**Kick-off: supply-line coupling head for trailers**

Trailer builders want an air brake coupling head for the supply line with the line filter built in and a dust cover that stays on it. Today they fit and service a separate filter. We plan 100,000 a year at a middle price: buyers compare quotes, but this is a brake part.

**It must fit**
- Hose heads to ISO 1728; ours has no shut-off valve. Seal 28 to 29 mm across, 2.2 to 3.2 mm proud. Claw and guide lock on a 39 mm radius. Guide underside 16.5 ±0.2 mm above the coupling face, claw crest 14 ±0.2 mm below it. Hose-head claws span up to 64 degrees.
- A panel 3 to 8 mm thick with a 27 mm square hole; M24 x 1.5 bulkhead thread, nut tightened to 55 N·m.
- An M16 x 1.5 pipe fitting with 12 mm of thread.

**It must do**
- Hold 8.5 bar with a factor of 1.5, from -40 to +80 °C, in road salt.
- Offer a clear bore of at least 9 mm.
- Refuse a control-line head, whose tongue stands 5 mm above its face, under a 300 N push.
- Twist free by hand under pressure, with at most 30 N·m, while the hose tugs with 150 N.
- Stop dirt of 0.2 mm and larger. A blocked filter must let air past at 0.5 to 2 bar, and must still let the trailer's line empty when the truck vents it.
- Allow filter cleaning with the head mounted and the pipe connected, using one hexagon key and a push of at most 80 N. It must not open by hand at working pressure.
- Have a cover that a gloved hand lifts with at most 25 N, that stays open by itself and leaves room to couple.
- Allow the face seal to be changed on the trailer.

**Limits**
- 115 mm out from the panel, 85 mm along the seal axis with the cover closed, 400 g.

# The design

**What pulls on the head**

I start with the force between two coupled heads. Pressure acts out to the seal's edge, at most 28.5 mm across: 638 mm² x 0.85 MPa = 542 N. The squeezed rubber adds an estimated 230 N when locked. While the heads are twisted apart they are pressed closer, and I estimate 320 N. With the 150 N tug that makes about 1,010 N. Two claws share it, so I size each claw and each guide for 550 N.

The nut gives the other large load: 55 N·m / (0.2 x 24 mm) is about 11.5 kN in the stud.

**Where the filter goes**

The neck towards the panel looks like free room for a filter. But a basket there could only come out through the port, and the pipe must stay connected. So the filter stands in its own chamber on the seal's axis, directly behind the face, and comes out at the back.

The air could leave beyond the basket's end or beside it. The basket ends 40 mm behind the face. With 3 mm of travel, a 12 mm passage and a 22 mm plug after it, the chamber would reach 77 mm back. The guide stands 20 mm in front, so the total would be 97 mm against 85. I therefore put the port axis 25 mm behind the face, alongside the basket. The chamber then ends at 54 mm and the head measures 74 mm.

The shoulder sits 60 mm from the seal axis, just clear of the guide's pedestal. The claw's lip reaches about 43 mm the other way, so the head stands 103 mm out from the panel.

**Claws that survive a twist**

I could cast claw and guide in one with an aluminium body. The claw's load acts 14.6 mm outside the two face screws, which gives 8.0 N·m there. A 2.5 mm plate, 35.6 mm wide less two 4.5 mm holes, sees about 290 MPa. Die-cast A380 yields near 160 MPa. A thicker casting would carry it, but it is brittle when struck, and a separate plate is needed anyway to clamp a replaceable seal. So both are pressings in S355, which yields at 355 MPa.

The face plate is 2.5 mm thick. It domes over the seal's flange, steps to an ear at the cover's pivot and turns down into the claw. The guide plate is 2 mm thick, a channel over the other head's claw. Its load acts 11 mm inside its two M6 screws: 6.05 N·m on 34.8 mm of net width is about 260 MPa.

A bump 1.1 mm high in the guide drops into a recess 1.2 mm deep in the claw. Locked, the faces stand 16.5 - 14 = 2.5 mm apart. The bump's flank is 24 degrees steep at most. It is steepest just as the twist begins, before the rubber is squeezed further. There pressure, rubber and tug add up to about 920 N, so with friction of 0.15 the heads come free at 920 N x 0.039 m x tan 32.5° = 22.9 N·m. The seals' rubbing comes on top. Outside their 17 mm bore they press on each other with at most 542 + 230 - 193 = 579 N, at a mean radius of 11.6 mm, so even with rubber friction of 1.0 it adds 6.7 N·m. That makes 29.6 N·m, just under the 30 allowed. A bump 1.7 mm high with a 32 degree flank would take 31 N·m before any rubbing. The shallower flank holds the lock less firmly: with the line vented and no tug, the rubber's 230 N resists a twist with 5.7 N·m. Whether that is enough on the road has to be tested. The guide's stop stands 32.7 degrees from the bump, so a 64 degree claw locks before it touches.

A coding stud riveted into the claw's root stands 1.5 mm above the face. Against a 5 mm tongue it holds the faces 6.5 mm apart, while the two seals together reach only 5.4 mm. The heads can neither seal nor lock.

**A seal soft enough to twist**

The face seal is NBR of 60 Shore A, 2.7 mm proud, with a 17 mm bore. Two seals are squeezed by 2.9 mm in all when locked, and by about 4 mm over the bump. A solid ring would make the twist heavy, so I hollow it under a 3 mm lip. Air in the hollow also presses the lip outwards. The flange needs backing against that air, so the body's recess has a wall 3 mm high.

**A filter that cannot stop the brakes**

The basket is a moulded cage over 160 micron steel mesh, with about 8 cm² of window. Air enters at its mouth, so the dirt stays inside. A spring holds its rim on a 20.5 mm seat with 2.1 N/mm x 18.3 mm = 38 N. Over 330 mm² that is 1.2 bar. When the mesh clogs, the whole basket lifts up to 3 mm and air passes round the rim; at full lift it takes about 1.4 bar.

For the other direction I put a rubber umbrella valve on vents in the basket's floor. When the truck vents the line, the trailer's air lifts it.

**A plug that pressure locks**

A screwed plug of about 36 mm would turn under full pressure with some 0.2 x 36 mm x 625 N = 4.5 N·m, easy with a key. I choose a bayonet. Its two lugs lie in pockets 1.2 mm deep, and the plug must be pushed in before it turns. At 8.5 bar that takes 625 N from the air and 42 N from the spring, about 670 N. Vented, it takes the spring and the O-ring's drag, together about 65 N. Each lug is 4 mm thick and some 18 mm wide at its root, so 335 N shears it at 5 MPa. The 30 x 2.5 O-ring lies in a groove in the body and is squeezed 20% on a plug of 30.6 mm.

**A cover that stays aside**

A sprung flap would have to be held open while the other hand brings the hose. I let the cover swivel parallel to the face on a 6 mm pin. A spring presses its heel on the face plate with 11 N, and friction keeps it where it is put. The cup must rise 2.45 mm to clear the seal, and 3 mm is available, where the spring reaches 21 N. It swings 93 degrees to open and 67 more to the panel for coupling. The same pin clamps the face plate's ear, and the guide plate steadies its top.

**Making it**

At 100,000 a year the body earns a die. It is cold-chamber die-cast in A380, parted across the chamber's axis, with a slide for shoulder, stud and air passage. That asks for draft and for pockets that keep the neck's walls thin. Threads, plug bore, O-ring groove and bayonet are machined. The neck is 30.5 mm wide so that a shoulder is left all round the square hole: about 140 mm², which carries the nut's load at 82 MPa.

The plates are blanked, formed, trimmed and pierced, then zinc plated. Plug (PA6-GF30), cover and basket cage (PA6) are injection moulded; seal and valve are compression moulded. Pin, coding stud and nut are cold-headed; the washer and the spring's seat ring are stamped, and the springs are coiled from stainless wire. I buy the screws, O-ring and mesh sleeve.

**Putting it together**

With the body face up: seal, face plate with its coding stud, two M4 screws, pivot pin, cover, cover spring, guide plate, two M6 screws. Turned over: O-ring, basket with valve and seat ring, filter spring, then the plug, pushed in and turned a quarter clockwise. Washer and nut come last. The seal is changed by undoing the first group from the front.

**Where it stands**

- ISO 1728 sizes: met on paper, with seal 28.5 mm and 2.7 mm proud, radius 39 mm, guide 16.5 mm, claw about 14 mm. Fit with other makes' claws, bumps and recesses is to be tested on a master head: a bump taller than my recess is deep would hold the faces closer together than 2.5 mm, which squeezes the seals harder and makes the twist heavier. I cut the guide's entry back to 15 degrees before the bump to clear the other head's cover pivot, which costs lead-in. A claw narrower than 64 degrees, forced past the lock, leans on the cover's hub before it meets the stop. That stays open: the hub must be cut back there.
- Panel and nut: met, for 3 to 8 mm. At 55 N·m the stud's undercut, 165 mm² round the port, is pulled at 70 MPa, against 160. Pipe thread: met, 13 mm.
- 8.5 bar with a factor of 1.5: met by calculation for the locked claws: 1.5 x 542 + 230 + 150 = 1,193 N puts 315 MPa in the face plate, against 355. The plug's lugs then bend at about 18 MPa, which PA6-GF30 bears at 80 °C; their creep, the body and the sealing are to be tested.
- -40 to +80 °C and salt: to be tested, above all the rubber when cold and the zinc on aluminium. Common NBR stiffens near -30 °C, so seal, valve and O-ring need a low-temperature grade.
- Clear bore: met by the sizes, over 11 mm at the narrowest passage; the mesh's pressure loss is to be tested.
- Control-line head refused: met for a 5 mm tongue with the faces held parallel, as 300 N on the stud bends the plate with only 1.5 N·m, against the claw's 8.0; tilted heads are to be tested with a real one.
- Twisting free: not shown. The sum gives 29.6 N·m with the 150 N tug and the seals' rubbing, but rests on estimated rubber force and friction. The rubbing is to be tested, and so is how firmly the lock holds. Above 30 N·m the seal needs a slicker face, as a flatter bump would weaken the lock. The face plate has only 1.2 in hand against yield.
- Dirt of 0.2 mm: met, 0.16 mm openings, until the bypass opens.
- Blocked filter: met, 1.2 to 1.4 bar. Emptying through the valve is to be tested, since its rim leaves only 0.5 mm to the basket's wall until it folds up.
- Filter cleaning: mounted, with a 12 mm key, met. The push is about 65 N. With O-ring, groove and plug all at their tightest the ring drags with 36 N, and the push is 36 + 42 = 78 N, too near 80 to count as met until the drag is measured. I keep the squeeze for a sure seal, so the filter spring is 46.5 mm long when free; at 49 mm the push would reach 83 N. The spring must also return the plug to its pockets. With those tightest parts its 38 N when seated leaves only 2 N over the ring's drag, so the return is to be tested with them. If either fails, the O-ring's groove must be deeper: a changed spring helps one and harms the other. Not openable at working pressure: met, 670 N.
- Cover: met, 11 to 21 N lifted at the hub; lifted at the cup it rocks instead and may rub on the seal. Staying open on a rough road is to be tested. Room to couple: with the cover swung to the panel, the cup's edge stands 54 mm from the seal axis; hose heads' outlines must still be checked against that.
- Seal change on the trailer: met, though cover and guide plate must come off.
- Size: met, 103 and 74 mm. Mass: met, about 350 g.
- Price: not costed; quotes are needed before release.

design.py (build123d, millimetres) builds the pieces and their assembly, and ends with product, the parts list, where each made piece names the folder of its shop programs. Its other words: bodies: what moves as one, the first standing still; joins: how the copies of a body hold; joints: a tree, each at 0 in the pose drawn; after: joints that move first; holds_by: the pair that keeps a setting, or hand, or load; stops: copies that meet at the end of a range; springs: their two ends; order: each copy with the way it comes from, and how far; show: about six seconds of the product at work; stands: false if it is held, hung or bolted down; mounted: what a wall, door or bench holds; set: formed after fitting; part_of: the larger machine; yearly: how many are made in a year; spec: the ratings, loads, sizes and flows of such a product; turn: leaves its place by turning.

FILE: design.py
"""Trailer air brake coupling head (supply line) with line filter and swivelling dust cover."""
from functools import cache
from math import atan2, cos, degrees, hypot, radians, sin, tan

from build123d import *

# Most pieces share one frame: Z is the seal's axis, Z = 0 the coupling face, +X points to the stud.

# Coupling face to ISO 1728
LOCK_R, CLAW_DEPTH, GUIDE_HEIGHT, CLAW_HALF = 39, 14, 16.5, 29
MATE_HALF = 32  # a hose head's claw spans 64 degrees, and locks before it meets the stop
SEAL_D, SEAL_BORE, SEAL_PROUD = 28.5, 17, 2.7
BUMP_H, BUMP_R, DIMPLE_H, DIMPLE_R = 1.1, 13, 1.2, 14.5  # shallow flanks, so that a hand can twist the lock open
CREST_DEPTH = CLAW_DEPTH + 0.2  # the recess takes the top off the claw's crown, and leaves the standard's depth on either side
# The supply line's coding stud butts on the tongue of a control-line head, which stands 5 above that head's face
CODE_AT, CODE_D, CODE_Z, CODE_SHANK, CODE_HEAD = (-27.5, 0), 6, 1.5, 4, (5.6, 1)

# Body
DRAFT, CORE_DRAFT, BLEND = 1.5, 2.5, 1
PARTING, DECK_Z, FLANGE_Z, SEAT_Z, LUG_Z, PEDESTAL_Z = -10.5, -11.7, -8, -7, -3, 7.5
CHAMBER_R, MOUTH_Z, FLANGE_R, LAND_R = 20.2, -54, 23.8, 22.6
NECK_W, NECK_Z, SHOULDER_X, POCKET_W, POCKET_X = 30.5, -39.5, 60, 24.5, 56.3  # full enough to leave a shoulder all round the standard square
PORT_Z, TUBE_R, POCKET_FLOOR_Z = -25, 11, -30.5
BOSS_X, BOSS_R, BOSS_HOLE_R, BRIDGE_W, MARK_R, MARK_Y = 40, 10, 7, 10.5, 2.5, 10.5
SQUARE, SQUARE_X = 26.5, 62.5  # fits the square hole of a trailer's panel, 3 to 8 mm thick
STUD_D, PITCH, STUD_X, RELIEF_D, RELIEF_W = 24, 1.5, 79, 21.6, 3  # M24 x 1.5 bulkhead thread
PORT_D, PORT_DEPTH, TAP_LEAD, PORT_DRILL_DEPTH, PORT_MOUTH_D = 16, 13, 3, 19, 17.5  # M16 x 1.5 port to ISO 9974-1: full thread, then the tap's lead
PIVOT, GUIDE_SCREWS, PILLAR_R, PEDESTAL_WALL = (26, 26), [(50, 17.5), (50, -17.5)], 6.5, 4.5
FACE_SCREW_R, FACE_SCREW_ANGLE, EAR_R, SCREW_BOSS_R, SCREW_BOSS_Z = 26, 20, 6, 4, -18
GUIDE_THREAD, GUIDE_THREAD_DEPTH, GUIDE_DRILL_DEPTH, FACE_THREAD = 6, 14, 16, 4
POST_ARM, POST_ANGLE, POST_R, POST_Z = 12.3, 297, 3, 5  # the cover's stop
RECESS_D, INLET_D, SEAT_D, FLOOR_Z, PASSAGE_D, CORE_D = 33.4, 16, 20.5, -12, 14, 31.4
COLLAR_R, COLLAR_Z = 17.8, -5  # under the face plate's dome, it backs the seal's flange against the air pressure
BACK_W, BACK_X, BACK_R, BACK_TUBE_R, BACK_Z = 23.4, 56.4, 19, 9, -24.5  # pocket under the guide plate

# Filter plug and its bayonet
HEAD_BORE, SOCKET_AF, PLAY = 37.4, 12, 0.2  # for a 12 mm hexagon key
HEAD_T, PUSH, QUARTER, SOCKET_DEPTH = 2.9, 1.5, 90, 9
LEDGE_BORE, BORE_D, BORE_Z, LEAD_IN = 32, 31, -30, 30
LUG_PATH_R, GROOVE_PATH_R, LUG_ROUND, LUG_SWEEP, LUG_T = 10.3, 10.4, 16, 6, 4
POCKET_Z, GROOVE_Z, GROOVE_W = -46, -44.8, 5
RING_Z, RING_ID, RING_CORD, RING_GROOVE_D, RING_GROOVE_W = -35.6, 30, 2.5, 34.6, 3.4  # the O-ring lies in a groove of the bore, squeezed 20%
PLUG_Z, PLUG_R, PLUG_BORE, PLUG_RIBS, NOSE = -32, 15.3, 24.4, 6, 2

# Face plate and guide plate
FACE_T, GUIDE_T, BEND, PLATE_R, JOGGLE, FORM_R, FORM_DEPTH = 2.5, 2, 2, 24, (23, 28), 70, 25
DOME_R, DOME_SLOPE = 17, 60
CLAW_ROOT, CLAW_ROUND, CLAW_SLOPE, LIP_SLOPE, LIP_H, CROWN = (34, 35.6), 4, 55, 75, 4.8, 30
GUIDE_EAR_Z, GUIDE_EAR_R, ROLL_R, ROLL_SLOPE = 10, 6.5, 5.3, 35
ROOF_R, FOOT_R, HOOK_Z, GUIDE_END, STOP_ANGLE, STOP_Z, STOP_SLOPE = 33, 48, 12, 30, MATE_HALF + 0.7, 14, 80
LEAD_END, GUIDE_ENTRY, FLARE_START, FLARE = -23, -15, -8, 2  # the other head is laid on 46 to 50 degrees before the lock

# Dust cover: drawn about its pivot, with the cup along +X and Z = 0 on the face plate's ear
COVER_OPEN, SWING, LIFT, WALL = 132, 93, 3, 2
GIVE = 110  # past open, to the pillar; a panel stops it after 67, which leaves room to couple
CUP_R, CUP_MOUTH_R, CUP_FLOOR_R, CUP_DEPTH, RIM_Z, RIM_H = 18.4, 15.6, 11.2, 6.5, 0.75, 1.5  # closed, the cone lies on the seal and the heel on the ear
HUB_R, HEEL_R, HUB_H, ARM_Y, ARM_RELIEF, RAMP_H, FIN_X = 8.4, 6.8, 7.5, -6.7, 0.6, 2.6, 26
FIN = [(3, 7.5), (8.5, 11.3), (12.5, 14), (25, 22), (46, 25.5), (49.7, 21.5)]
FIN_SOLE = [FIN[0], FIN[1], (12.5, 9.5), (27.5, 18.7), (48, 21.5), (49.7, 21)]
EYE_R, SPRING_POCKET_R = (3.2, 3.6), 5.4  # the short, flared eye lets the cover rock on its heel
PIN_D, PIN_THREAD, PIN_NECK_D, PIN_DEPTH, PIN_SOCKET = 6, 4, 3.55, 5, (3, 2.5)  # screwed into the lug, it also holds the face plate down
PIN_TAP_DEPTH, PIN_DRILL_DEPTH = 6.1, 7.2

# Filter and seal
BASKET_L, BASKET_DEPTH, BASKET_R, BASKET_TIP_R, BASKET_WALL, MESH_T = 28, 23.5, 7.6, 6.9, 1.2, 0.3
RIM_R, RIM_T, SKID_R, SKID_W, SKID_L, BASKET_RIBS = 11.5, 2, 14.2, 2, 6, 4
VENT_R, SPOKE_W, VALVE_R, VALVE_T, STEM_R, BARB, VALVE_PRELOAD = (2.6, 5.9), 1.2, 6.5, 0.8, 1.5, 0.5, 0.2
SEAT_RING = (24, 18.6, 0.8)
SEAL_FLANGE_D, SEAL_SQUEEZE, SEAL_LIP_T, SEAL_HOLLOW_D = 32, 0.8, 3, 23  # 60 Shore A, hollow under its lip

# Bulkhead nut and washer
NUT_AF, NUT_T, NUT_SINK, NUT_TURN, WASHER = 32, 7, 0.5, -5, (37.5, 24.6, 2)

UP, DOWN = (Align.CENTER, Align.CENTER, Align.MIN), (Align.CENTER, Align.CENTER, Align.MAX)
RIGHT = (Align.MIN, Align.CENTER)


def polar(radius, angle, about=(0, 0)):
    return about[0] + radius * cos(radians(angle)), about[1] + radius * sin(radians(angle))


def run(height, angle=DRAFT):
    """How far a wall that leans by angle moves sideways over its height."""
    return abs(height) * tan(radians(angle))


PORT = Plane((0, 0, PORT_Z), x_dir=(0, 1, 0), z_dir=(1, 0, 0))
JOGGLE_PLANE = Plane.XZ.rotated((0, 0, 45))
FACE_SCREWS = [polar(FACE_SCREW_R, 180 + side * FACE_SCREW_ANGLE) for side in (1, -1)]
PEDESTAL_R, SPREAD = hypot(*GUIDE_SCREWS[0]) + PILLAR_R, degrees(atan2(*GUIDE_SCREWS[0][::-1]))
HEAD_Z, LEDGE_Z, PLUG_SEAT_Z = MOUTH_Z + HEAD_T + 0.1 + PUSH, GROOVE_Z + GROOVE_W, MOUTH_Z + SOCKET_DEPTH + WALL
ENTRY_SLOT, TURN_GROOVE, LOCK_POCKET = (LUG_PATH_R, -QUARTER, -QUARTER), (GROOVE_PATH_R, -QUARTER, 0), (LUG_PATH_R, 0, 0)
REACH, COVER_Z = hypot(*PIVOT), LUG_Z + FACE_T
SEAT_RING_Z, BYPASS = FLOOR_Z - RIM_T - SEAT_RING[2], FLOOR_Z - BASKET_L - PLUG_SEAT_Z
FACE_HOLES = [((0, 0, 0), SEAL_D + 0.3), ((*PIVOT, LUG_Z), 4.5), ((*CODE_AT, SEAT_Z), CODE_SHANK + 0.1), *[((*p, SEAT_Z), 4.5) for p in FACE_SCREWS]]
GUIDE_HOLES = [((*PIVOT, GUIDE_EAR_Z), PIN_D + 0.3), *[((*p, PEDESTAL_Z), 6.6) for p in GUIDE_SCREWS]]
COVER_SPRING = dict(wire=0.9, outer=9.8, active_coils=2.5, free_length=11.8, fitted_length=GUIDE_EAR_Z - COVER_Z - WALL)
FILTER_SPRING = dict(wire=1.8, outer=22.4, active_coils=5, free_length=46.5, fitted_length=SEAT_RING_Z - PLUG_SEAT_Z)
# The claw is swept about a leaning axis, so that its ends rise as ramps
CLAW_X, CLAW_Z = polar(LOCK_R * cos(radians(CROWN)), CROWN, (-LOCK_R, CLAW_ROUND - CREST_DEPTH))
CLAW_AXIS = Axis((CLAW_X, 0, CLAW_Z), (-run(1, CROWN), 0, 1))


def drafted(outline, start, end, angle=DRAFT):
    """A prism of the outline that narrows from the height start to the height end."""
    base = Plane((0, 0, start), z_dir=(0, 0, end - start))
    prisms = [Solid.extrude(Pos(Z=start) * face, (0, 0, end - start)) for face in outline.faces()]
    return Part([p.draft(p.faces() - p.faces().filter_by(Plane.XY), base, angle) for p in prisms])


def turned(points, rounds=(), radius=0):
    """A solid of revolution about Z from (radius, height) points, rounded at those listed by index."""
    with BuildPart() as part:
        with BuildSketch(Plane.XZ) as section:
            Polygon(*points)
            if rounds:
                fillet([section.vertices().sort_by_distance(points[i])[0] for i in rounds], radius)
        revolve(axis=Axis.Z)
    return part.part


def sector(inner, outer, start, end):
    with BuildSketch() as ring:
        with BuildLine():
            arcs = [CenterArc((0, 0), radius, start, end - start) for radius in (inner, outer)]
            Line(arcs[0] @ 0, arcs[1] @ 0)
            Line(arcs[0] @ 1, arcs[1] @ 1)
        make_face()
    return ring.sketch


def bayonet(path_r, start, end, width=LUG_ROUND):
    """Two opposite round-ended arcs: the outline of lugs, slots, grooves and pockets."""
    with BuildSketch() as arcs:
        for side in (0, 180):
            SlotArc(Edge.make_circle(path_r, start_angle=side + start - LUG_SWEEP, end_angle=side + end + LUG_SWEEP), width)
    return arcs.sketch


def make_deck():
    """Flange, gusset, pivot lug and pedestal: the side of the casting that carries the plates."""
    with BuildSketch() as flange:
        Circle(FLANGE_R)
        with Locations(FACE_SCREWS):
            Circle(EAR_R)
        fillet(flange.vertices().filter_by(lambda v: -FLANGE_R < v.X < 0), 1.5)
    with BuildSketch() as pedestal:
        add(sector(PEDESTAL_R - PEDESTAL_WALL, PEDESTAL_R, -SPREAD, SPREAD))
        with Locations(GUIDE_SCREWS):
            Circle(PILLAR_R)
        fillet(pedestal.vertices().filter_by(lambda v: abs(v.Y) < NECK_W / 2), 2)
    with BuildSketch() as gusset:
        pillar, side, foot = GUIDE_SCREWS[0], PIVOT[0] - PILLAR_R, POCKET_W / 2
        SlotCenterPoint((Vector(PIVOT) + Vector(pillar)) / 2, PIVOT, 2 * PILLAR_R)
        Polygon((side, PIVOT[1]), (side, foot), (pillar[0] - 3, foot), pillar, PIVOT)
    with BuildPart() as lug:
        add(drafted(gusset.sketch, PARTING, LUG_Z))
        with BuildSketch(JOGGLE_PLANE):  # room for the face plate's joggle
            Polygon((0, FLANGE_Z), (JOGGLE[0], FLANGE_Z), (JOGGLE[1] + 1.5, LUG_Z), (0, LUG_Z))
        extrude(amount=2 * PILLAR_R, both=True, mode=Mode.SUBTRACT)
    with BuildPart() as deck:
        for outline in (flange.sketch, pedestal.sketch + gusset.sketch):
            layer = Pos(Z=DECK_Z) * extrude(outline, PARTING - DECK_Z, mode=Mode.PRIVATE)
            add(layer.fillet(BLEND, layer.edges().group_by(Axis.Z)[0]))
        add([drafted(flange.sketch, PARTING, FLANGE_Z), lug.part, drafted(pedestal.sketch, PARTING, PEDESTAL_Z)])
        with Locations((0, 0, FLANGE_Z)):  # the face plate's seat
            Cone(LAND_R, LAND_R - 0.2, SEAT_Z - FLANGE_Z, align=UP)
            with Locations(FACE_SCREWS):
                Cone(EAR_R - 0.3, EAR_R - 0.5, SEAT_Z - FLANGE_Z, align=UP)
        root = COLLAR_R + run(COLLAR_Z - SEAT_Z, 90 - DOME_SLOPE)  # collar round the seal's recess
        add(turned([(0, FLANGE_Z), (root + BLEND, SEAT_Z), (root, SEAT_Z), (COLLAR_R, COLLAR_Z), (0, COLLAR_Z)], [2], 0.6))
        with Locations((*polar(POST_ARM, POST_ANGLE, PIVOT), PARTING)):
            Cone(POST_R + run(POST_Z - PARTING, 1), POST_R, POST_Z - PARTING, align=UP)
    return deck.part


def make_neck():
    """The square neck, pocketed round the air passage and the blind boss."""
    with BuildSketch() as block:
        Rectangle(SQUARE_X, NECK_W, align=RIGHT)
    with BuildSketch() as front:
        Rectangle(POCKET_X, POCKET_W, align=RIGHT)
        Circle(CHAMBER_R, mode=Mode.SUBTRACT)
        with Locations((BOSS_X, 0)):
            Circle(BOSS_R, mode=Mode.SUBTRACT)
            Rectangle(BRIDGE_W, NECK_W, mode=Mode.SUBTRACT)
        fillet(front.vertices(), 1.2)
        with Locations((BOSS_X, 0)):
            Circle(BOSS_HOLE_R)
    with BuildPart() as pockets:
        add(drafted(front.sketch, NECK_Z, POCKET_FLOOR_Z, CORE_DRAFT))
        with Locations(PORT):
            Cylinder(TUBE_R, SHOULDER_X, align=UP, mode=Mode.SUBTRACT)
        fillet(pockets.edges().filter_by(lambda e: e.bounding_box().min.Z > NECK_Z + 1 and e.geom_type != GeomType.LINE), 0.6)
    with BuildPart() as neck:
        add(drafted(block.sketch, PARTING, NECK_Z, 1))
        fillet(neck.edges().filter_by(lambda e: e.center().Z < PARTING - 1 and e.center().X > 1), 0.8)
        split(bisect_by=Plane.YZ.offset(SHOULDER_X), keep=Keep.BOTTOM)  # the shoulder is square to the stud
        add(pockets.part, mode=Mode.SUBTRACT)
        with Locations((BOSS_X, MARK_Y, NECK_Z), (BOSS_X, -MARK_Y, NECK_Z)):  # ejector marks
            Cylinder(MARK_R, 0.3, align=UP, mode=Mode.SUBTRACT)
    return neck.part


@cache
def make_outside():
    """The casting without its stud and its cores."""
    root = CHAMBER_R + run(MOUTH_Z - DECK_Z)
    with BuildSketch() as webs:
        for screw in FACE_SCREWS:
            SlotCenterPoint(Vector(screw) * 0.85, screw, 2 * SCREW_BOSS_R)
    with BuildSketch() as back:
        Rectangle(BACK_X, BACK_W, align=RIGHT)
        Circle(BACK_R, mode=Mode.SUBTRACT)
        fillet(back.vertices(), 2)
    pocket = drafted(back.sketch, PEDESTAL_Z, BACK_Z) - PORT * turned([(0, 0), (BACK_TUBE_R, 0), (BACK_TUBE_R, STUD_X), (0, STUD_X)])
    bosses = drafted(webs.sketch, DECK_Z, SCREW_BOSS_Z)
    with BuildPart() as outside:
        add([make_deck(), make_neck()])
        add(turned([(0, MOUTH_Z), (CHAMBER_R, MOUTH_Z), (root, DECK_Z), (root + 1.3, DECK_Z), (root + 1.3, PARTING), (0, PARTING)], [2], BLEND))
        add(bosses.fillet(0.6, bosses.edges().group_by(Axis.Z)[0]))
        fillet(outside.edges().filter_by(GeomType.HYPERBOLA).filter_by(lambda e: e.length > NECK_W / 2 and abs(e.center().Y) > POCKET_W / 2 + 1), 0.8)
        for side, (x, _) in ((1, PIVOT), (-1, GUIDE_SCREWS[1])):  # blends of the neck with gusset and pillar
            with BuildSketch(Plane.YZ.offset(x - PILLAR_R + BLEND)):
                with Locations((side * NECK_W / 2, DECK_Z)):
                    Rectangle(2 * BLEND - 0.2, 2 * BLEND - 0.2)
                with Locations((side * (NECK_W / 2 + BLEND), DECK_Z - BLEND)):
                    Circle(BLEND + 0.05, mode=Mode.SUBTRACT)
            extrude(amount=POCKET_X - x + PILLAR_R - BLEND)
        add(pocket, mode=Mode.SUBTRACT)
        with BuildSketch(PORT.offset(SHOULDER_X - 1)):
            RectangleRounded(SQUARE, SQUARE, 1)
        extrude(amount=SQUARE_X - SHOULDER_X + 1)
    return outside.part


def make_cores():
    """Filter chamber with its inlet, and the air passage, as cast."""
    r, inlet, gutter = CORE_D / 2, INLET_D / 2, FLOOR_Z + 0.8
    chamber = turned([(0, MOUTH_Z - 1), (r, MOUTH_Z - 1), (r - run(MOUTH_Z - 1 - gutter), gutter), (RIM_R + 0.5, gutter), (RIM_R - 0.5, FLOOR_Z),
                      (SEAT_D / 2, FLOOR_Z), (inlet, gutter), (inlet - 0.2, PARTING), (inlet + 0.2, SEAT_Z), (0, SEAT_Z)], [2], 0.6)
    passage = PORT * turned([(0, 0), (PASSAGE_D / 2 - run(STUD_X, 1), 0), (PASSAGE_D / 2, STUD_X + 1), (0, STUD_X + 1)])
    return [chamber, passage]


def make_body():
    r, root, relief = STUD_D / 2, RELIEF_D / 2, SQUARE_X + RELIEF_W
    drill, thread, bottom = (PORT_D - PITCH) / 2, STUD_X - PORT_DEPTH - TAP_LEAD, STUD_X - PORT_DRILL_DEPTH
    with BuildPart() as body:
        add(make_outside())
        add(PORT * turned([(0, SQUARE_X), (root, SQUARE_X), (root, relief), (r, relief), (r, STUD_X - PITCH), (r - PITCH, STUD_X), (0, STUD_X)]))
        add(make_cores(), mode=Mode.SUBTRACT)
        # port
        add(PORT * turned([(0, STUD_X), (0, bottom - run(drill, 20)), (drill, bottom), (drill, thread), (PORT_D / 2, thread),
                           (PORT_D / 2, STUD_X - (PORT_MOUTH_D - PORT_D) / 2), (PORT_MOUTH_D / 2, STUD_X)]), mode=Mode.SUBTRACT)
        # the plug's counterbore, ledge and bore, and the O-ring's groove
        add(turned([(0, MOUTH_Z), (HEAD_BORE / 2, MOUTH_Z), (HEAD_BORE / 2, HEAD_Z), (LEDGE_BORE / 2, HEAD_Z), (LEDGE_BORE / 2, LEDGE_Z),
                    (BORE_D / 2, LEDGE_Z + run((LEDGE_BORE - BORE_D) / 2, 90 - LEAD_IN)), (BORE_D / 2, BORE_Z), (0, BORE_Z)]), mode=Mode.SUBTRACT)
        with Locations((0, 0, RING_Z)):
            Cylinder(RING_GROOVE_D / 2, RING_GROOVE_W, mode=Mode.SUBTRACT)
        # bayonet, locked clockwise: entry slots, quarter-turn grooves, locking pockets
        for arc, low in ((ENTRY_SLOT, MOUTH_Z), (TURN_GROOVE, GROOVE_Z), (LOCK_POCKET, POCKET_Z)):
            with BuildSketch(Plane.XY.offset(low)):
                add(bayonet(*arc))
            extrude(amount=LEDGE_Z - low, mode=Mode.SUBTRACT)
        with Locations((0, 0, FLANGE_Z)):  # seal recess
            Cylinder(RECESS_D / 2, COLLAR_Z - FLANGE_Z, align=UP, mode=Mode.SUBTRACT)
        with Locations(*[(*p, SEAT_Z) for p in FACE_SCREWS]):
            Cylinder(FACE_THREAD / 2, SEAT_Z - SCREW_BOSS_Z, align=DOWN, mode=Mode.SUBTRACT)
        with Locations(*[(*p, PEDESTAL_Z) for p in GUIDE_SCREWS]):
            Cylinder(GUIDE_THREAD / 2, GUIDE_THREAD_DEPTH, align=DOWN, mode=Mode.SUBTRACT)
            Cylinder((GUIDE_THREAD - 1) / 2, GUIDE_DRILL_DEPTH, align=DOWN, mode=Mode.SUBTRACT)
        with Locations((*PIVOT, LUG_Z)):
            Cylinder(PIN_THREAD / 2, PIN_TAP_DEPTH, align=DOWN, mode=Mode.SUBTRACT)
            Cylinder((PIN_THREAD - 0.7) / 2, PIN_DRILL_DEPTH, align=DOWN, mode=Mode.SUBTRACT)
    return body.part


def under(points, radii, lift):
    """The region below a sheet's lower face (lift 0) or its upper face (lift = its thickness)."""
    with BuildSketch() as region:
        with BuildLine():
            face = FilletPolyline(points, radius=radii)
            Polyline(face @ 1, (points[-1][0], -FORM_DEPTH), (points[0][0], -FORM_DEPTH), face @ 0)
        make_face()
        if lift:
            offset(amount=lift, kind=Kind.INTERSECTION)
        Rectangle(2 * FORM_R, 2 * FORM_DEPTH, mode=Mode.INTERSECT)
    return region.sketch


def pressed(form, thickness, outline, holes):
    """The sheet that lies on a form, trimmed to its outline and pierced."""
    with BuildPart() as plate:
        with BuildSketch():
            add(outline)
            for (x, y, _), d in holes:
                with Locations((x, y)):
                    Circle(d / 2, mode=Mode.SUBTRACT)
        extrude(amount=FORM_DEPTH - 1, both=True)
        add(form(thickness), mode=Mode.INTERSECT)
        add(form(0), mode=Mode.SUBTRACT)
    return plate.part

def face_form(lift):
    """All below the face plate's lower or upper face: dome, joggled ear and crowned claw."""
    flat, wedge = SEAT_Z + lift, (140, 220)
    with BuildPart() as claw:
        for inner, top in ((PLATE_R, flat), (LOCK_R, lift)):
            with BuildSketch(Plane.XY.offset(-FORM_DEPTH)):
                add(sector(inner, FORM_R, *wedge))
            extrude(amount=FORM_DEPTH + top)
        with BuildSketch(Plane.XZ):
            with BuildLine():
                trough = CenterArc((-LOCK_R, CLAW_ROUND - CREST_DEPTH), CLAW_ROUND - lift, 270 - LIP_SLOPE, LIP_SLOPE + CLAW_SLOPE)
                Polyline(trough @ 1, trough @ 1 + (trough % 1) * 18, trough @ 0 - (trough % 0) * 18, trough @ 0)
            make_face()
        add(revolve(axis=CLAW_AXIS, mode=Mode.PRIVATE).rotate(CLAW_AXIS, 180), mode=Mode.SUBTRACT)  # one unbroken face across the claw
        fillet(claw.faces().filter_by(Plane.XY).group_by(Axis.Z)[1].edges().sort_by(Axis.X)[0], BEND + lift)
        with Locations((-LOCK_R, 0, DIMPLE_H - CLAW_DEPTH - DIMPLE_R)):  # takes the other head's bump
            Sphere(DIMPLE_R + lift)
    with BuildPart() as form:
        with BuildSketch(Plane.XZ):
            foot = DOME_R + run(SEAT_Z + FACE_T, 90 - DOME_SLOPE)
            add(under([(-1, -FACE_T), (DOME_R, -FACE_T), (foot, SEAT_Z), (FORM_R, SEAT_Z)], [BEND, 2 * BEND], lift))
            split(bisect_by=Plane.YZ)
        revolve(axis=Axis.Z)
        with BuildSketch(JOGGLE_PLANE):
            add(under([(0, SEAT_Z), (JOGGLE[0], SEAT_Z), (JOGGLE[1], LUG_Z), (FORM_R, LUG_Z)], [2 * BEND, BEND], lift))
        extrude(amount=FORM_R, both=True)
        extrude(sector(PLATE_R, FORM_R, *wedge), -FORM_DEPTH, mode=Mode.SUBTRACT)
        add(claw.part)
    return form.part


def face_outline():
    with BuildSketch() as outline:
        Circle(PLATE_R)
        add(sector(PLATE_R - 1, LOCK_R + 7, 180 - CLAW_HALF, 180 + CLAW_HALF))
        Rectangle(*CLAW_ROOT, align=(Align.MAX, Align.CENTER))
        SlotCenterPoint(Vector(PIVOT) / 2, PIVOT, 2 * PILLAR_R)
        fillet(outline.vertices().filter_by(lambda v: hypot(v.X, v.Y) < REACH - 3 and abs(v.Y) > 1), 4)
    return outline.sketch


def make_face_plate():
    with BuildPart() as plate:
        add(pressed(face_form, FACE_T, face_outline(), FACE_HOLES))
        split(bisect_by=Plane((-LOCK_R - CLAW_ROUND, 0, LIP_H - CLAW_DEPTH), z_dir=CLAW_AXIS.direction), keep=Keep.BOTTOM)  # the lip's edge
    return plate.part


def channel(lift, angle, rise=0):
    """The guide plate's section at an angle: inner hook, roof over the other head's claw, outer wall and foot."""
    inside, bend, hook = CLAW_ROUND + 0.3, GUIDE_T + 1, HOOK_Z + rise
    x, z = polar(inside / cos(radians(LIP_SLOPE + CLAW_SLOPE) / 2), 90 - (LIP_SLOPE - CLAW_SLOPE) / 2, (LOCK_R, GUIDE_HEIGHT - inside))
    x, z = x - run(rise, 90 - LIP_SLOPE), z + rise
    points = [(DOME_R, hook), (x - run(z - hook, 90 - CLAW_SLOPE), hook), (x, z), (x + run(z - PEDESTAL_Z, 90 - LIP_SLOPE), PEDESTAL_Z), (FORM_R, PEDESTAL_Z)]
    return Plane.XZ.rotated((0, 0, angle)) * under(points, [bend, inside, bend], lift).face()


def ear_pan(lift):
    """The pan that is pressed down at the pivot: its sides roll the ear's edge, its steep end stops the other claw."""
    stop, top = polar(REACH + 0.5, STOP_ANGLE), GUIDE_HEIGHT + 1
    with BuildSketch() as mouth:
        SlotCenterPoint(stop, PIVOT, 2 * (ROLL_R + run(top - GUIDE_EAR_Z, 90 - ROLL_SLOPE) - run(lift, ROLL_SLOPE / 2)))
    with BuildPart() as pan:
        add(drafted(mouth.sketch, top + lift, GUIDE_EAR_Z + lift, 90 - ROLL_SLOPE))
        split(bisect_by=Plane((*stop, STOP_Z), z_dir=(*polar(1, STOP_ANGLE + 90), run(1, 90 - STOP_SLOPE))).offset(lift))
        fillet(pan.edges().group_by(Axis.Z)[0], GUIDE_T + 1 - lift)
    return pan.part


def guide_form(lift):
    """All below the guide plate's lower or upper face: a channel that flares at its entry, with bump, stop and ear."""
    throat, mouth = channel(lift, FLARE_START), channel(lift, GUIDE_ENTRY - 1, FLARE)
    with BuildPart() as form:
        revolve(throat, Axis.Z, QUARTER)
        loft([throat, mouth], ruled=True)
        revolve(mouth, -Axis.Z, QUARTER / 2)
        add(ear_pan(lift), mode=Mode.SUBTRACT)
        with Locations((LOCK_R, 0, GUIDE_HEIGHT - BUMP_H + BUMP_R)):  # locking bump
            Sphere(BUMP_R - lift, mode=Mode.SUBTRACT)
    return form.part


def guide_outline():
    with BuildSketch() as outline:
        add([sector(ROOF_R, FOOT_R, LEAD_END, GUIDE_END), sector(FOOT_R - 1, PEDESTAL_R, -SPREAD, SPREAD)])
        # hook and wall are cut back on the slant, so that they lead the other claw in
        Polygon(polar(ROOF_R - 1, FLARE_START), polar(ROOF_R - 1, LEAD_END - 1), polar(FOOT_R + 1, LEAD_END - 1),
                polar(LOCK_R + CLAW_ROUND, GUIDE_ENTRY), polar(LOCK_R - CLAW_ROUND, GUIDE_ENTRY), mode=Mode.SUBTRACT)
        with Locations(GUIDE_SCREWS):
            Circle(PILLAR_R)
        Polygon(polar(ROOF_R + 0.1, SPREAD), polar(LOCK_R + CLAW_ROUND + 0.7, GUIDE_END - 1), polar(GUIDE_EAR_R, 45, PIVOT), polar(GUIDE_EAR_R, 225, PIVOT))
        with Locations(PIVOT):
            Circle(GUIDE_EAR_R)
        fillet(outline.vertices().filter_by(lambda v: hypot(v.X, v.Y) < FOOT_R + 0.1 and (v.Y < 0 or v.X > ROOF_R)), 1.2)
    return outline.sketch


def make_guide_plate():
    return pressed(guide_form, GUIDE_T, guide_outline(), GUIDE_HOLES)


def web_outline(fin):
    with BuildSketch() as outline:
        Polygon((0, 0), (4, ARM_Y + 1), (REACH, ARM_Y + 1), polar(CUP_R - 0.9, 15, (REACH, 0)), *fin[::-1])
        fillet(outline.vertices().sort_by_distance(fin[3])[0], 12)
    return outline.face()


def make_dust_cover():
    floor, top, relief = RIM_Z + CUP_DEPTH, RIM_Z + RAMP_H, RIM_Z + ARM_RELIEF
    with BuildSketch() as hub:
        Circle(HUB_R)
        with Locations((0, ARM_Y)):
            Rectangle(REACH - CUP_FLOOR_R + 2, WALL + 0.4, align=(Align.MIN, Align.MIN))
        fillet(hub.vertices().filter_by(lambda v: 0 < v.X < HUB_R and v.Y < ARM_Y + 1), 2)
    with BuildPart() as cover:
        add(drafted(hub.sketch, top, RIM_Z, 1))
        fillet(cover.edges().group_by(Axis.Z)[0], 0.8)
        add(drafted(hub.sketch, top, HUB_H, 1))
        # the fin's edge is a ramp that rides up over the seal
        loft([Pos(Z=RIM_Z) * web_outline(FIN_SOLE), Pos(Z=top) * web_outline(FIN)], ruled=True)
        with BuildSketch(Plane.XY.offset(top)):  # rib behind the ramp
            Polygon(*[(x, y + 1) for x, y in FIN[:5]], *[(x, y - WALL - 0.6) for x, y in FIN[4::-1]])
            add(web_outline(FIN), mode=Mode.INTERSECT)
        extrude(amount=WALL)
        with BuildSketch(Plane.XZ):  # the arm's sole runs out into the cup's rim
            Polygon((HUB_R, RIM_Z), (HUB_R, 0), (REACH, 0), (REACH, RIM_Z), (FIN_X, relief), (REACH - CUP_R, relief))
        extrude(amount=REACH, both=True, mode=Mode.SUBTRACT)
        with Locations((REACH, 0)):
            add(turned([(0, RIM_Z), (CUP_R, RIM_Z), (CUP_R, RIM_Z + RIM_H), (CUP_R - 1.8, RIM_Z + WALL), (CUP_FLOOR_R + 1, floor + 1.6), (0, floor + 1.6)], [1, 4], 1.2))
            add(turned([(0, RIM_Z), (CUP_MOUTH_R, RIM_Z), (CUP_FLOOR_R, floor), (0, floor)], [2], 0.6), mode=Mode.SUBTRACT)
        Cone(HEEL_R - 0.3, HEEL_R, RIM_Z, align=UP)
        add(turned([(0, 0), (EYE_R[0], 0), (EYE_R[1], WALL), (SPRING_POCKET_R, WALL), (SPRING_POCKET_R + 0.1, HUB_H), (0, HUB_H)], [3], 0.3), mode=Mode.SUBTRACT)
    return cover.part


def plug_outside():
    head, neck, nose = HEAD_BORE / 2 - PLAY, MOUTH_Z + HEAD_T, PLUG_Z - NOSE
    land = PLUG_R - run(nose - RING_Z, 0.5)
    with BuildPart() as plug:
        add(turned([(0, MOUTH_Z), (head - 0.05, MOUTH_Z), (head, neck), (PLUG_R, neck + 0.15), (PLUG_R + run(RING_Z - POCKET_Z - LUG_T, 0.5), POCKET_Z + LUG_T),
                    (land, nose), (land - run(NOSE, 20), PLUG_Z), (0, PLUG_Z)], [1], 0.4))
        with BuildSketch(Plane.XY.offset(POCKET_Z)):
            add(bayonet(*LOCK_POCKET, LUG_ROUND - 2 * PLAY))
        extrude(amount=LUG_T)
    return plug.part


def plug_hollows():
    """The key's socket, and the cored inside with the ribs that seat the spring."""
    with BuildSketch() as socket:
        RegularPolygon(SOCKET_AF / 2 + 0.15, 6, major_radius=False, rotation=90)
    with BuildSketch() as bore:
        Circle(PLUG_BORE / 2)
    with BuildSketch() as cells:
        Circle(PLUG_BORE / 2 - 0.3)
        RegularPolygon(SOCKET_AF / 2 + WALL, 6, major_radius=False, rotation=90, mode=Mode.SUBTRACT)
        with PolarLocations(0, PLUG_RIBS, 90):
            Rectangle(PLUG_R, WALL, align=RIGHT, mode=Mode.SUBTRACT)
    return [drafted(socket.sketch, MOUTH_Z, MOUTH_Z + SOCKET_DEPTH, 0.6), drafted(bore.sketch, PLUG_Z, PLUG_SEAT_Z, 1), drafted(cells.sketch, PLUG_SEAT_Z, MOUTH_Z + HEAD_T, 1)]


def make_filter_plug():
    with BuildPart() as plug:
        add(plug_outside())
        add(plug_hollows(), mode=Mode.SUBTRACT)
    return plug.part


def basket_cone(wall, top, bottom):
    """The room inside the basket, grown by wall, between two depths below its rim."""
    r = [BASKET_R + wall - (BASKET_R - BASKET_TIP_R) * depth / BASKET_L for depth in (top, bottom)]
    return turned([(0, -top), (0, -bottom), (r[1], -bottom), (r[0], -top)])


def make_filter_mesh():
    with BuildPart() as mesh:
        add(basket_cone(MESH_T, RIM_T / 2, BASKET_DEPTH + RIM_T / 2))
        add(basket_cone(0, 0, BASKET_L), mode=Mode.SUBTRACT)
    return mesh.part


def make_filter_basket():
    with BuildSketch() as ribs:
        with PolarLocations(VENT_R[1], BASKET_RIBS, 45):
            Rectangle(RIM_R - VENT_R[1], RIM_T, align=RIGHT)
    with BuildSketch() as vents:
        Circle(VENT_R[1] - 0.05)
        Circle(VENT_R[0], mode=Mode.SUBTRACT)
        with PolarLocations(0, BASKET_RIBS, 45):
            Rectangle(RIM_R, SPOKE_W, align=RIGHT, mode=Mode.SUBTRACT)
        Circle(STEM_R)
    with BuildPart() as basket:
        add(drafted(ribs.sketch, 0, -BASKET_L, 0.6))
        add(basket_cone(MESH_T + BASKET_WALL, 0, BASKET_L), mode=Mode.INTERSECT)
        add(basket_cone(MESH_T, BASKET_DEPTH, BASKET_DEPTH + RIM_T))
        with BuildSketch():
            Circle(RIM_R)
            with PolarLocations(SKID_R / 2, BASKET_RIBS, 45):
                SlotOverall(SKID_R, SKID_W)
        extrude(amount=-RIM_T)
        with PolarLocations(SKID_R - SKID_W / 2, BASKET_RIBS, 45):  # guide it in the chamber, and centre the seat ring
            Cone(SKID_W / 2 - 0.1, SKID_W / 2, SKID_L, align=DOWN)
        add(basket_cone(0, 0, BASKET_DEPTH), mode=Mode.SUBTRACT)
        add(make_filter_mesh(), mode=Mode.SUBTRACT)
        extrude(Pos(Z=-BASKET_DEPTH) * vents.sketch, -RIM_T, mode=Mode.SUBTRACT)
    return basket.part


def make_return_valve():
    """A rubber umbrella on the vents in the basket's floor: it lifts and empties the line even if the mesh is blocked."""
    hub, lip = VENT_R[0] - 0.2, -VALVE_PRELOAD
    return turned([(0, -RIM_T - 2), (STEM_R - BARB, -RIM_T - 2), (STEM_R + BARB, -RIM_T - 0.3), (STEM_R + BARB, -RIM_T), (STEM_R, -RIM_T), (STEM_R, 0), (hub, 0),
                   (hub, 0.5), (VENT_R[1] + 0.2, lip), (VALVE_R, lip), (VALVE_R, lip + VALVE_T), (hub, 1.5), (0, 1.5)])


def make_face_seal():
    bore, flange, r, shoulder = SEAL_BORE / 2, SEAL_FLANGE_D / 2, SEAL_D / 2, SEAL_SQUEEZE - FACE_T
    return turned([(SEAL_HOLLOW_D / 2, FLANGE_Z), (flange, FLANGE_Z), (flange, shoulder), (r, shoulder), (r, SEAL_PROUD), (bore, SEAL_PROUD),
                   (bore, SEAL_PROUD - SEAL_LIP_T), (SEAL_HOLLOW_D / 2 - 0.5, -SEAL_LIP_T)], [4, 5, 6, 7], 0.5)


def pin_profile(thread_d):
    r, neck, low, high = PIN_D / 2, PIN_NECK_D / 2, LUG_Z - PIN_DEPTH, GUIDE_EAR_Z + GUIDE_T
    return [(0, low), (thread_d / 2, low), (thread_d / 2, COVER_Z - 1), (neck, COVER_Z - 1), (neck, COVER_Z), (r, COVER_Z), (r, high - 0.4), (r - 0.4, high), (0, high)]


def make_pivot_pin():
    with BuildPart() as pin:
        add(turned(pin_profile(PIN_THREAD)))
        with BuildSketch(Plane.XY.offset(GUIDE_EAR_Z + GUIDE_T)):
            RegularPolygon(PIN_SOCKET[0] / 2, 6, major_radius=False)
        extrude(amount=-PIN_SOCKET[1], mode=Mode.SUBTRACT)
    return pin.part


def stud_profile(tail):
    """The coding stud, with the points of its tail below the plate."""
    r, shank, top = CODE_D / 2, CODE_SHANK / 2, SEAT_Z + FACE_T
    return [*tail, (shank, top), (r, top), (r, CODE_Z - 0.5), (r - 0.5, CODE_Z), (0, CODE_Z)]


def make_coding_stud():
    r, low = CODE_HEAD[0] / 2, SEAT_Z - CODE_HEAD[1]
    return turned(stud_profile([(0, low), (r, low), (r, SEAT_Z), (CODE_SHANK / 2, SEAT_Z)]))


def nut_profile():
    r, corner = NUT_AF / 2, NUT_AF / 2 + 2.5
    return [(corner - 0.4, 0), (corner, 0.3), (corner, NUT_T - run(corner - r, 30)), (r, NUT_T)]


def make_nut():
    bore = STUD_D / 2
    with BuildPart() as nut:
        with BuildSketch():
            RegularPolygon(NUT_AF / 2, 6, major_radius=False)
        extrude(amount=NUT_T)
        add(turned([(bore, NUT_SINK), (bore + NUT_SINK, 0), *nut_profile(), (bore + NUT_SINK, NUT_T), (bore, NUT_T - NUT_SINK)]), mode=Mode.INTERSECT)
    return nut.part


def ring(outer, bore, thickness):
    with BuildPart() as part:
        with BuildSketch():
            Circle(outer / 2)
            Circle(bore / 2, mode=Mode.SUBTRACT)
        extrude(amount=thickness)
    return part.part


def make_washer():
    return ring(*WASHER)


def make_seat_ring():
    return ring(*SEAT_RING)


def make_cover_spring():
    return ring(COVER_SPRING["outer"], COVER_SPRING["outer"] - 2 * COVER_SPRING["wire"], COVER_SPRING["fitted_length"])


def make_filter_spring():
    return ring(FILTER_SPRING["outer"], FILTER_SPRING["outer"] - 2 * FILTER_SPRING["wire"], FILTER_SPRING["fitted_length"])


def make_o_ring():
    with BuildPart() as o_ring:
        Torus((RING_ID + RING_CORD) / 2, RING_CORD / 2)
    return o_ring.part


def make_guide_screw():
    """ISO 7045 M6 x 12."""
    with BuildPart() as screw:
        add(turned([(0, -12), (3, -12), (3, 0), (6, 0), (6, 3.2), (2.5, 4.6), (0, 4.6)], [4], 2))
        with Locations((0, 0, 4.6)), PolarLocations(0, 2, 0, 180):
            Box(6.5, 1.2, 3, align=DOWN, mode=Mode.SUBTRACT)
    return screw.part


def make_face_screw():
    """ISO 7380 M4 x 10."""
    with BuildPart() as screw:
        add(turned([(0, -10), (2, -10), (2, 0), (3.8, 0), (3.8, 0.4), (3, 1.5), (1.6, 2.2), (0, 2.2)], [5], 3))
        with BuildSketch(Plane.XY.offset(2.2)):
            RegularPolygon(1.25, 6, major_radius=False)
        extrude(amount=-1.4, mode=Mode.SUBTRACT)
    return screw.part


POSE = Plane((0, 0, PLATE_R), x_dir=(-1, 0, 0), z_dir=(0, 1, 0)).location
FACE, BACK, STUD = [0, 1, 0], [0, -1, 0], [-1, 0, 0]


def at(x, y, z):
    return list((POSE * Pos(x, y, z)).position)


if __name__ == "__main__":
    guide_screw, face_screw = make_guide_screw(), make_face_screw()
    assembly = Compound(children=[
        POSE * make_body(),  # Body-1
        POSE * make_face_seal(),  # Face seal-1
        POSE * make_face_plate(),  # Face plate-1
        POSE * Pos(CODE_AT) * make_coding_stud(),  # Coding stud-1
        *[POSE * Pos(*p, SEAT_Z + FACE_T) * face_screw for p in FACE_SCREWS],  # Face screw
        POSE * Pos(PIVOT) * make_pivot_pin(),  # Pivot pin-1
        POSE * Location((*PIVOT, COVER_Z), COVER_OPEN) * make_dust_cover(),  # Dust cover-1
        POSE * Pos(*PIVOT, COVER_Z + WALL) * make_cover_spring(),  # Cover spring-1
        POSE * make_guide_plate(),  # Guide plate-1
        *[POSE * Pos(*p, PEDESTAL_Z + GUIDE_T) * guide_screw for p in GUIDE_SCREWS],  # Guide screw
        POSE * Pos(Z=FLOOR_Z) * make_filter_basket(),  # Filter basket-1
        POSE * Pos(Z=FLOOR_Z) * make_filter_mesh(),  # Filter mesh-1
        POSE * Pos(Z=FLOOR_Z - BASKET_DEPTH) * make_return_valve(),  # Return valve-1
        POSE * Pos(Z=SEAT_RING_Z) * make_seat_ring(),  # Seat ring-1
        POSE * Pos(Z=PLUG_SEAT_Z) * make_filter_spring(),  # Filter spring-1
        POSE * make_filter_plug(),  # Filter plug-1
        POSE * Pos(Z=RING_Z) * make_o_ring(),  # O-ring-1
        POSE * PORT.offset(SQUARE_X).location * make_washer(),  # Washer-1
        POSE * PORT.offset(SQUARE_X + WASHER[2]).location * Rot(Z=NUT_TURN) * make_nut(),  # Nut-1
    ])

product = {
    "name": "Trailer air brake coupling head with line filter",
    "yearly": 100000,

    "pieces": {
        "Body": {"folder": "body", "material": "aluminium A380", "finish": "#8f8984 shot-blasted aluminium",
                 "threads": [{"male": True, "d": STUD_D, "pitch": PITCH, "from": [STUD_X, 0, PORT_Z], "to": [SQUARE_X + RELIEF_W, 0, PORT_Z]},
                             {"male": False, "d": PIN_THREAD, "pitch": 0.7, "from": [*PIVOT, LUG_Z], "to": [*PIVOT, LUG_Z - PIN_TAP_DEPTH]}]},
        "Face plate": {"folder": "face_plate", "material": "structural steel S355", "finish": "zinc steel"},  # S355MC strip
        "Guide plate": {"folder": "guide_plate", "material": "structural steel S355", "finish": "zinc steel"},  # S355MC strip
        "Coding stud": {"folder": "coding_stud", "material": "cold-heading steel C10C", "finish": "zinc steel", "set": True},
        "Pivot pin": {"folder": "pivot_pin", "material": "cold-heading steel C10C", "finish": "zinc steel",  # locked by a patch on its thread
                      "threads": [{"male": True, "d": PIN_THREAD, "pitch": 0.7, "from": [0, 0, LUG_Z - PIN_DEPTH], "to": [0, 0, COVER_Z - 1]}]},
        "Dust cover": {"folder": "dust_cover", "material": "PA6", "finish": "#d01c24 plastic"},
        "Cover spring": {"folder": "cover_spring", "material": "stainless steel 304", "finish": "stainless steel"},
        "Face seal": {"folder": "face_seal", "material": "rubber NBR", "finish": "black rubber"},
        "Filter basket": {"folder": "filter_basket", "material": "PA6", "finish": "white plastic"},
        "Return valve": {"folder": "return_valve", "material": "rubber NBR", "finish": "black rubber"},
        "Seat ring": {"folder": "seat_ring", "material": "stainless steel 304", "finish": "stainless steel"},
        "Filter spring": {"folder": "filter_spring", "material": "stainless steel 304", "finish": "stainless steel"},
        "Filter plug": {"folder": "filter_plug", "material": "PA6-GF30", "finish": "#222224 plastic"},
        "Washer": {"folder": "washer", "material": "steel DC01", "finish": "zinc steel"},
        "Nut": {"folder": "nut", "material": "cold-heading steel C10C", "finish": "zinc steel",
                "threads": [{"male": False, "d": STUD_D, "pitch": PITCH, "from": [0, 0, 0], "to": [0, 0, NUT_T]}]},
        "Filter mesh": {"bought": "woven wire filter mesh sleeve, 160 micron", "material": "stainless steel 304", "finish": "stainless steel", "grams": 0.6},
        "O-ring": {"bought": "ORING 30x2.5", "material": "rubber NBR"},
        "Guide screw": {"bought": "ISO7045 M6x12", "finish": "zinc steel"},  # locked by a patch on its thread
        "Face screw": {"bought": "ISO7380 M4x10", "finish": "zinc steel"},  # locked by a patch on its thread
    },
    "bodies": {"frame": ["Body-1"], "cover": ["Dust cover-1"], "plug": ["Filter plug-1"], "basket": ["Filter basket-1", "Filter mesh-1", "Return valve-1", "Seat ring-1"]},
    "joins": [["Coding stud-1", "Face plate-1", "stake"], ["Filter basket-1", "Filter mesh-1", "overmould"], ["Return valve-1", "Filter basket-1", "snap"]],
    "joints": [
        # Lifted at its hub, the cover slides up the pin; lifted at its cup, it rocks 4 degrees on its heel instead
        {"name": "cover", "type": "turn-slide", "on": "frame", "moves": "cover", "at": at(*PIVOT, COVER_Z), "axis": FACE,
         "range": {"slide": [0, LIFT], "turn": [-GIVE, SWING]}, "after": {"cover.slide": LIFT}, "holds_by": ["Dust cover-1", "Face plate-1"]},
        # Past the quarter turn the plug has a further stroke, right out of the chamber
        {"name": "plug", "type": "turn-slide", "on": "frame", "moves": "plug", "at": at(0, 0, MOUTH_Z), "axis": FACE,
         "range": {"slide": [0, PUSH], "turn": [-QUARTER, 0]}, "after": {"plug.slide": PUSH}, "holds_by": ["Filter plug-1", "Body-1"]},
        {"name": "bypass", "type": "slide", "on": "frame", "moves": "basket", "at": at(0, 0, FLOOR_Z), "axis": BACK, "range": [0, BYPASS], "holds_by": "load"},
    ],
    "stops": [
        {"joint": "cover.slide", "at": LIFT, "between": ["Dust cover-1", "Guide plate-1"]},
        {"joint": "cover.turn", "at": -GIVE, "between": ["Dust cover-1", "Body-1"]},
        {"joint": "cover.turn", "at": SWING, "between": ["Dust cover-1", "Body-1"]},
        {"joint": "plug.slide", "at": PUSH, "between": ["Filter plug-1", "Body-1"]},
        {"joint": "bypass", "at": 0, "between": ["Filter basket-1", "Body-1"]},
        {"joint": "bypass", "at": BYPASS, "between": ["Filter basket-1", "Filter plug-1"]},
    ],
    "springs": [
        {"copy": "Cover spring-1", "from": ["cover", at(*PIVOT, COVER_Z + WALL)], "to": ["frame", at(*PIVOT, GUIDE_EAR_Z)]},
        {"copy": "Filter spring-1", "from": ["plug", at(0, 0, PLUG_SEAT_Z)], "to": ["basket", at(0, 0, SEAT_RING_Z)]},
    ],
    "order": [
        {"put": ["Body-1"]},
        {"put": ["Face seal-1"], "from": FACE, "travel": 25},
        {"group": "claw", "steps": [{"put": ["Face plate-1"]}, {"put": ["Coding stud-1"], "from": FACE, "travel": 15}]},
        {"put": ["@claw"], "from": FACE, "travel": 30},
        {"put": ["Face screw-1", "Face screw-2"], "from": FACE, "travel": 25},
        {"put": ["Pivot pin-1"], "from": FACE, "travel": 20},
        {"put": ["Dust cover-1"], "from": FACE, "travel": 20},
        {"put": ["Cover spring-1"], "from": FACE, "travel": 20},
        {"put": ["Guide plate-1"], "from": FACE, "travel": 20},
        {"put": ["Guide screw-1", "Guide screw-2"], "from": FACE, "travel": 25},
        {"group": "strainer", "steps": [{"put": ["Filter basket-1"]}, {"put": ["Filter mesh-1"], "from": FACE, "travel": 30},
                                        {"put": ["Return valve-1"], "from": FACE, "travel": 30}, {"put": ["Seat ring-1"], "from": BACK, "travel": 30}]},
        {"put": ["O-ring-1"], "from": BACK, "travel": 25},
        {"put": ["@strainer"], "from": BACK, "travel": 50},
        {"put": ["Filter spring-1"], "from": BACK, "travel": 45},
        # The plug is pushed to its stop, turned there and let back into its pockets: the turn lies between the two moves
        {"put": ["Filter plug-1"], "path": [[0, PUSH, 0], [0, -30, 0]], "turn": {"at": at(0, 0, MOUTH_Z), "axis": FACE, "angle": -QUARTER}},
        {"put": ["Washer-1"], "from": STUD, "travel": 25},
        {"put": ["Nut-1"], "from": STUD, "travel": 25},
    ],
    "show": [
        {"move": {"cover.slide": LIFT}, "seconds": 0.4}, {"move": {"cover.turn": SWING}, "seconds": 1.2}, {"move": {"cover.slide": 0}, "seconds": 0.4},
        {"move": {"plug.slide": PUSH}, "seconds": 0.3}, {"move": {"plug.turn": -QUARTER}, "seconds": 0.6},
        {"move": {"plug.turn": 0}, "seconds": 0.6}, {"move": {"plug.slide": 0}, "seconds": 0.3},
        {"move": {"cover.slide": LIFT}, "seconds": 0.4}, {"move": {"cover.turn": 0}, "seconds": 1.2}, {"move": {"cover.slide": 0}, "seconds": 0.4},
        {"move": {"bypass": BYPASS}, "seconds": 0.3}, {"move": {"bypass": 0}, "seconds": 0.3},
    ],
    "spec": {
        "grams": 353, "mates": [["Body-1", "M16x1.5"], ["Body-1", "M24x1.5"]],
        "loads": [{"in": "Body-1", "bar": 8.5}, {"on": "Filter plug-1", "newtons": 670, "way": BACK, "at": at(0, 0, PLUG_SEAT_Z)},
                  # each claw while the heads are twisted apart under pressure, with a tug on the hose
                  {"on": "Face plate-1", "newtons": 550, "way": FACE, "at": at(-LOCK_R, 0, -CLAW_DEPTH)},
                  {"on": "Guide plate-1", "newtons": 550, "way": FACE, "at": at(LOCK_R, 0, GUIDE_HEIGHT)}],
        "flows": [{"of": "air", "bar": 8.5, "in": at(0, 0, 1), "out": at(STUD_X - 2, 0, PORT_Z), "open": {"bypass": 0}, "bore": 9}],
    },
    "stands": False, "mounted": ["Body-1"], "part_of": "trailer air brake",
}
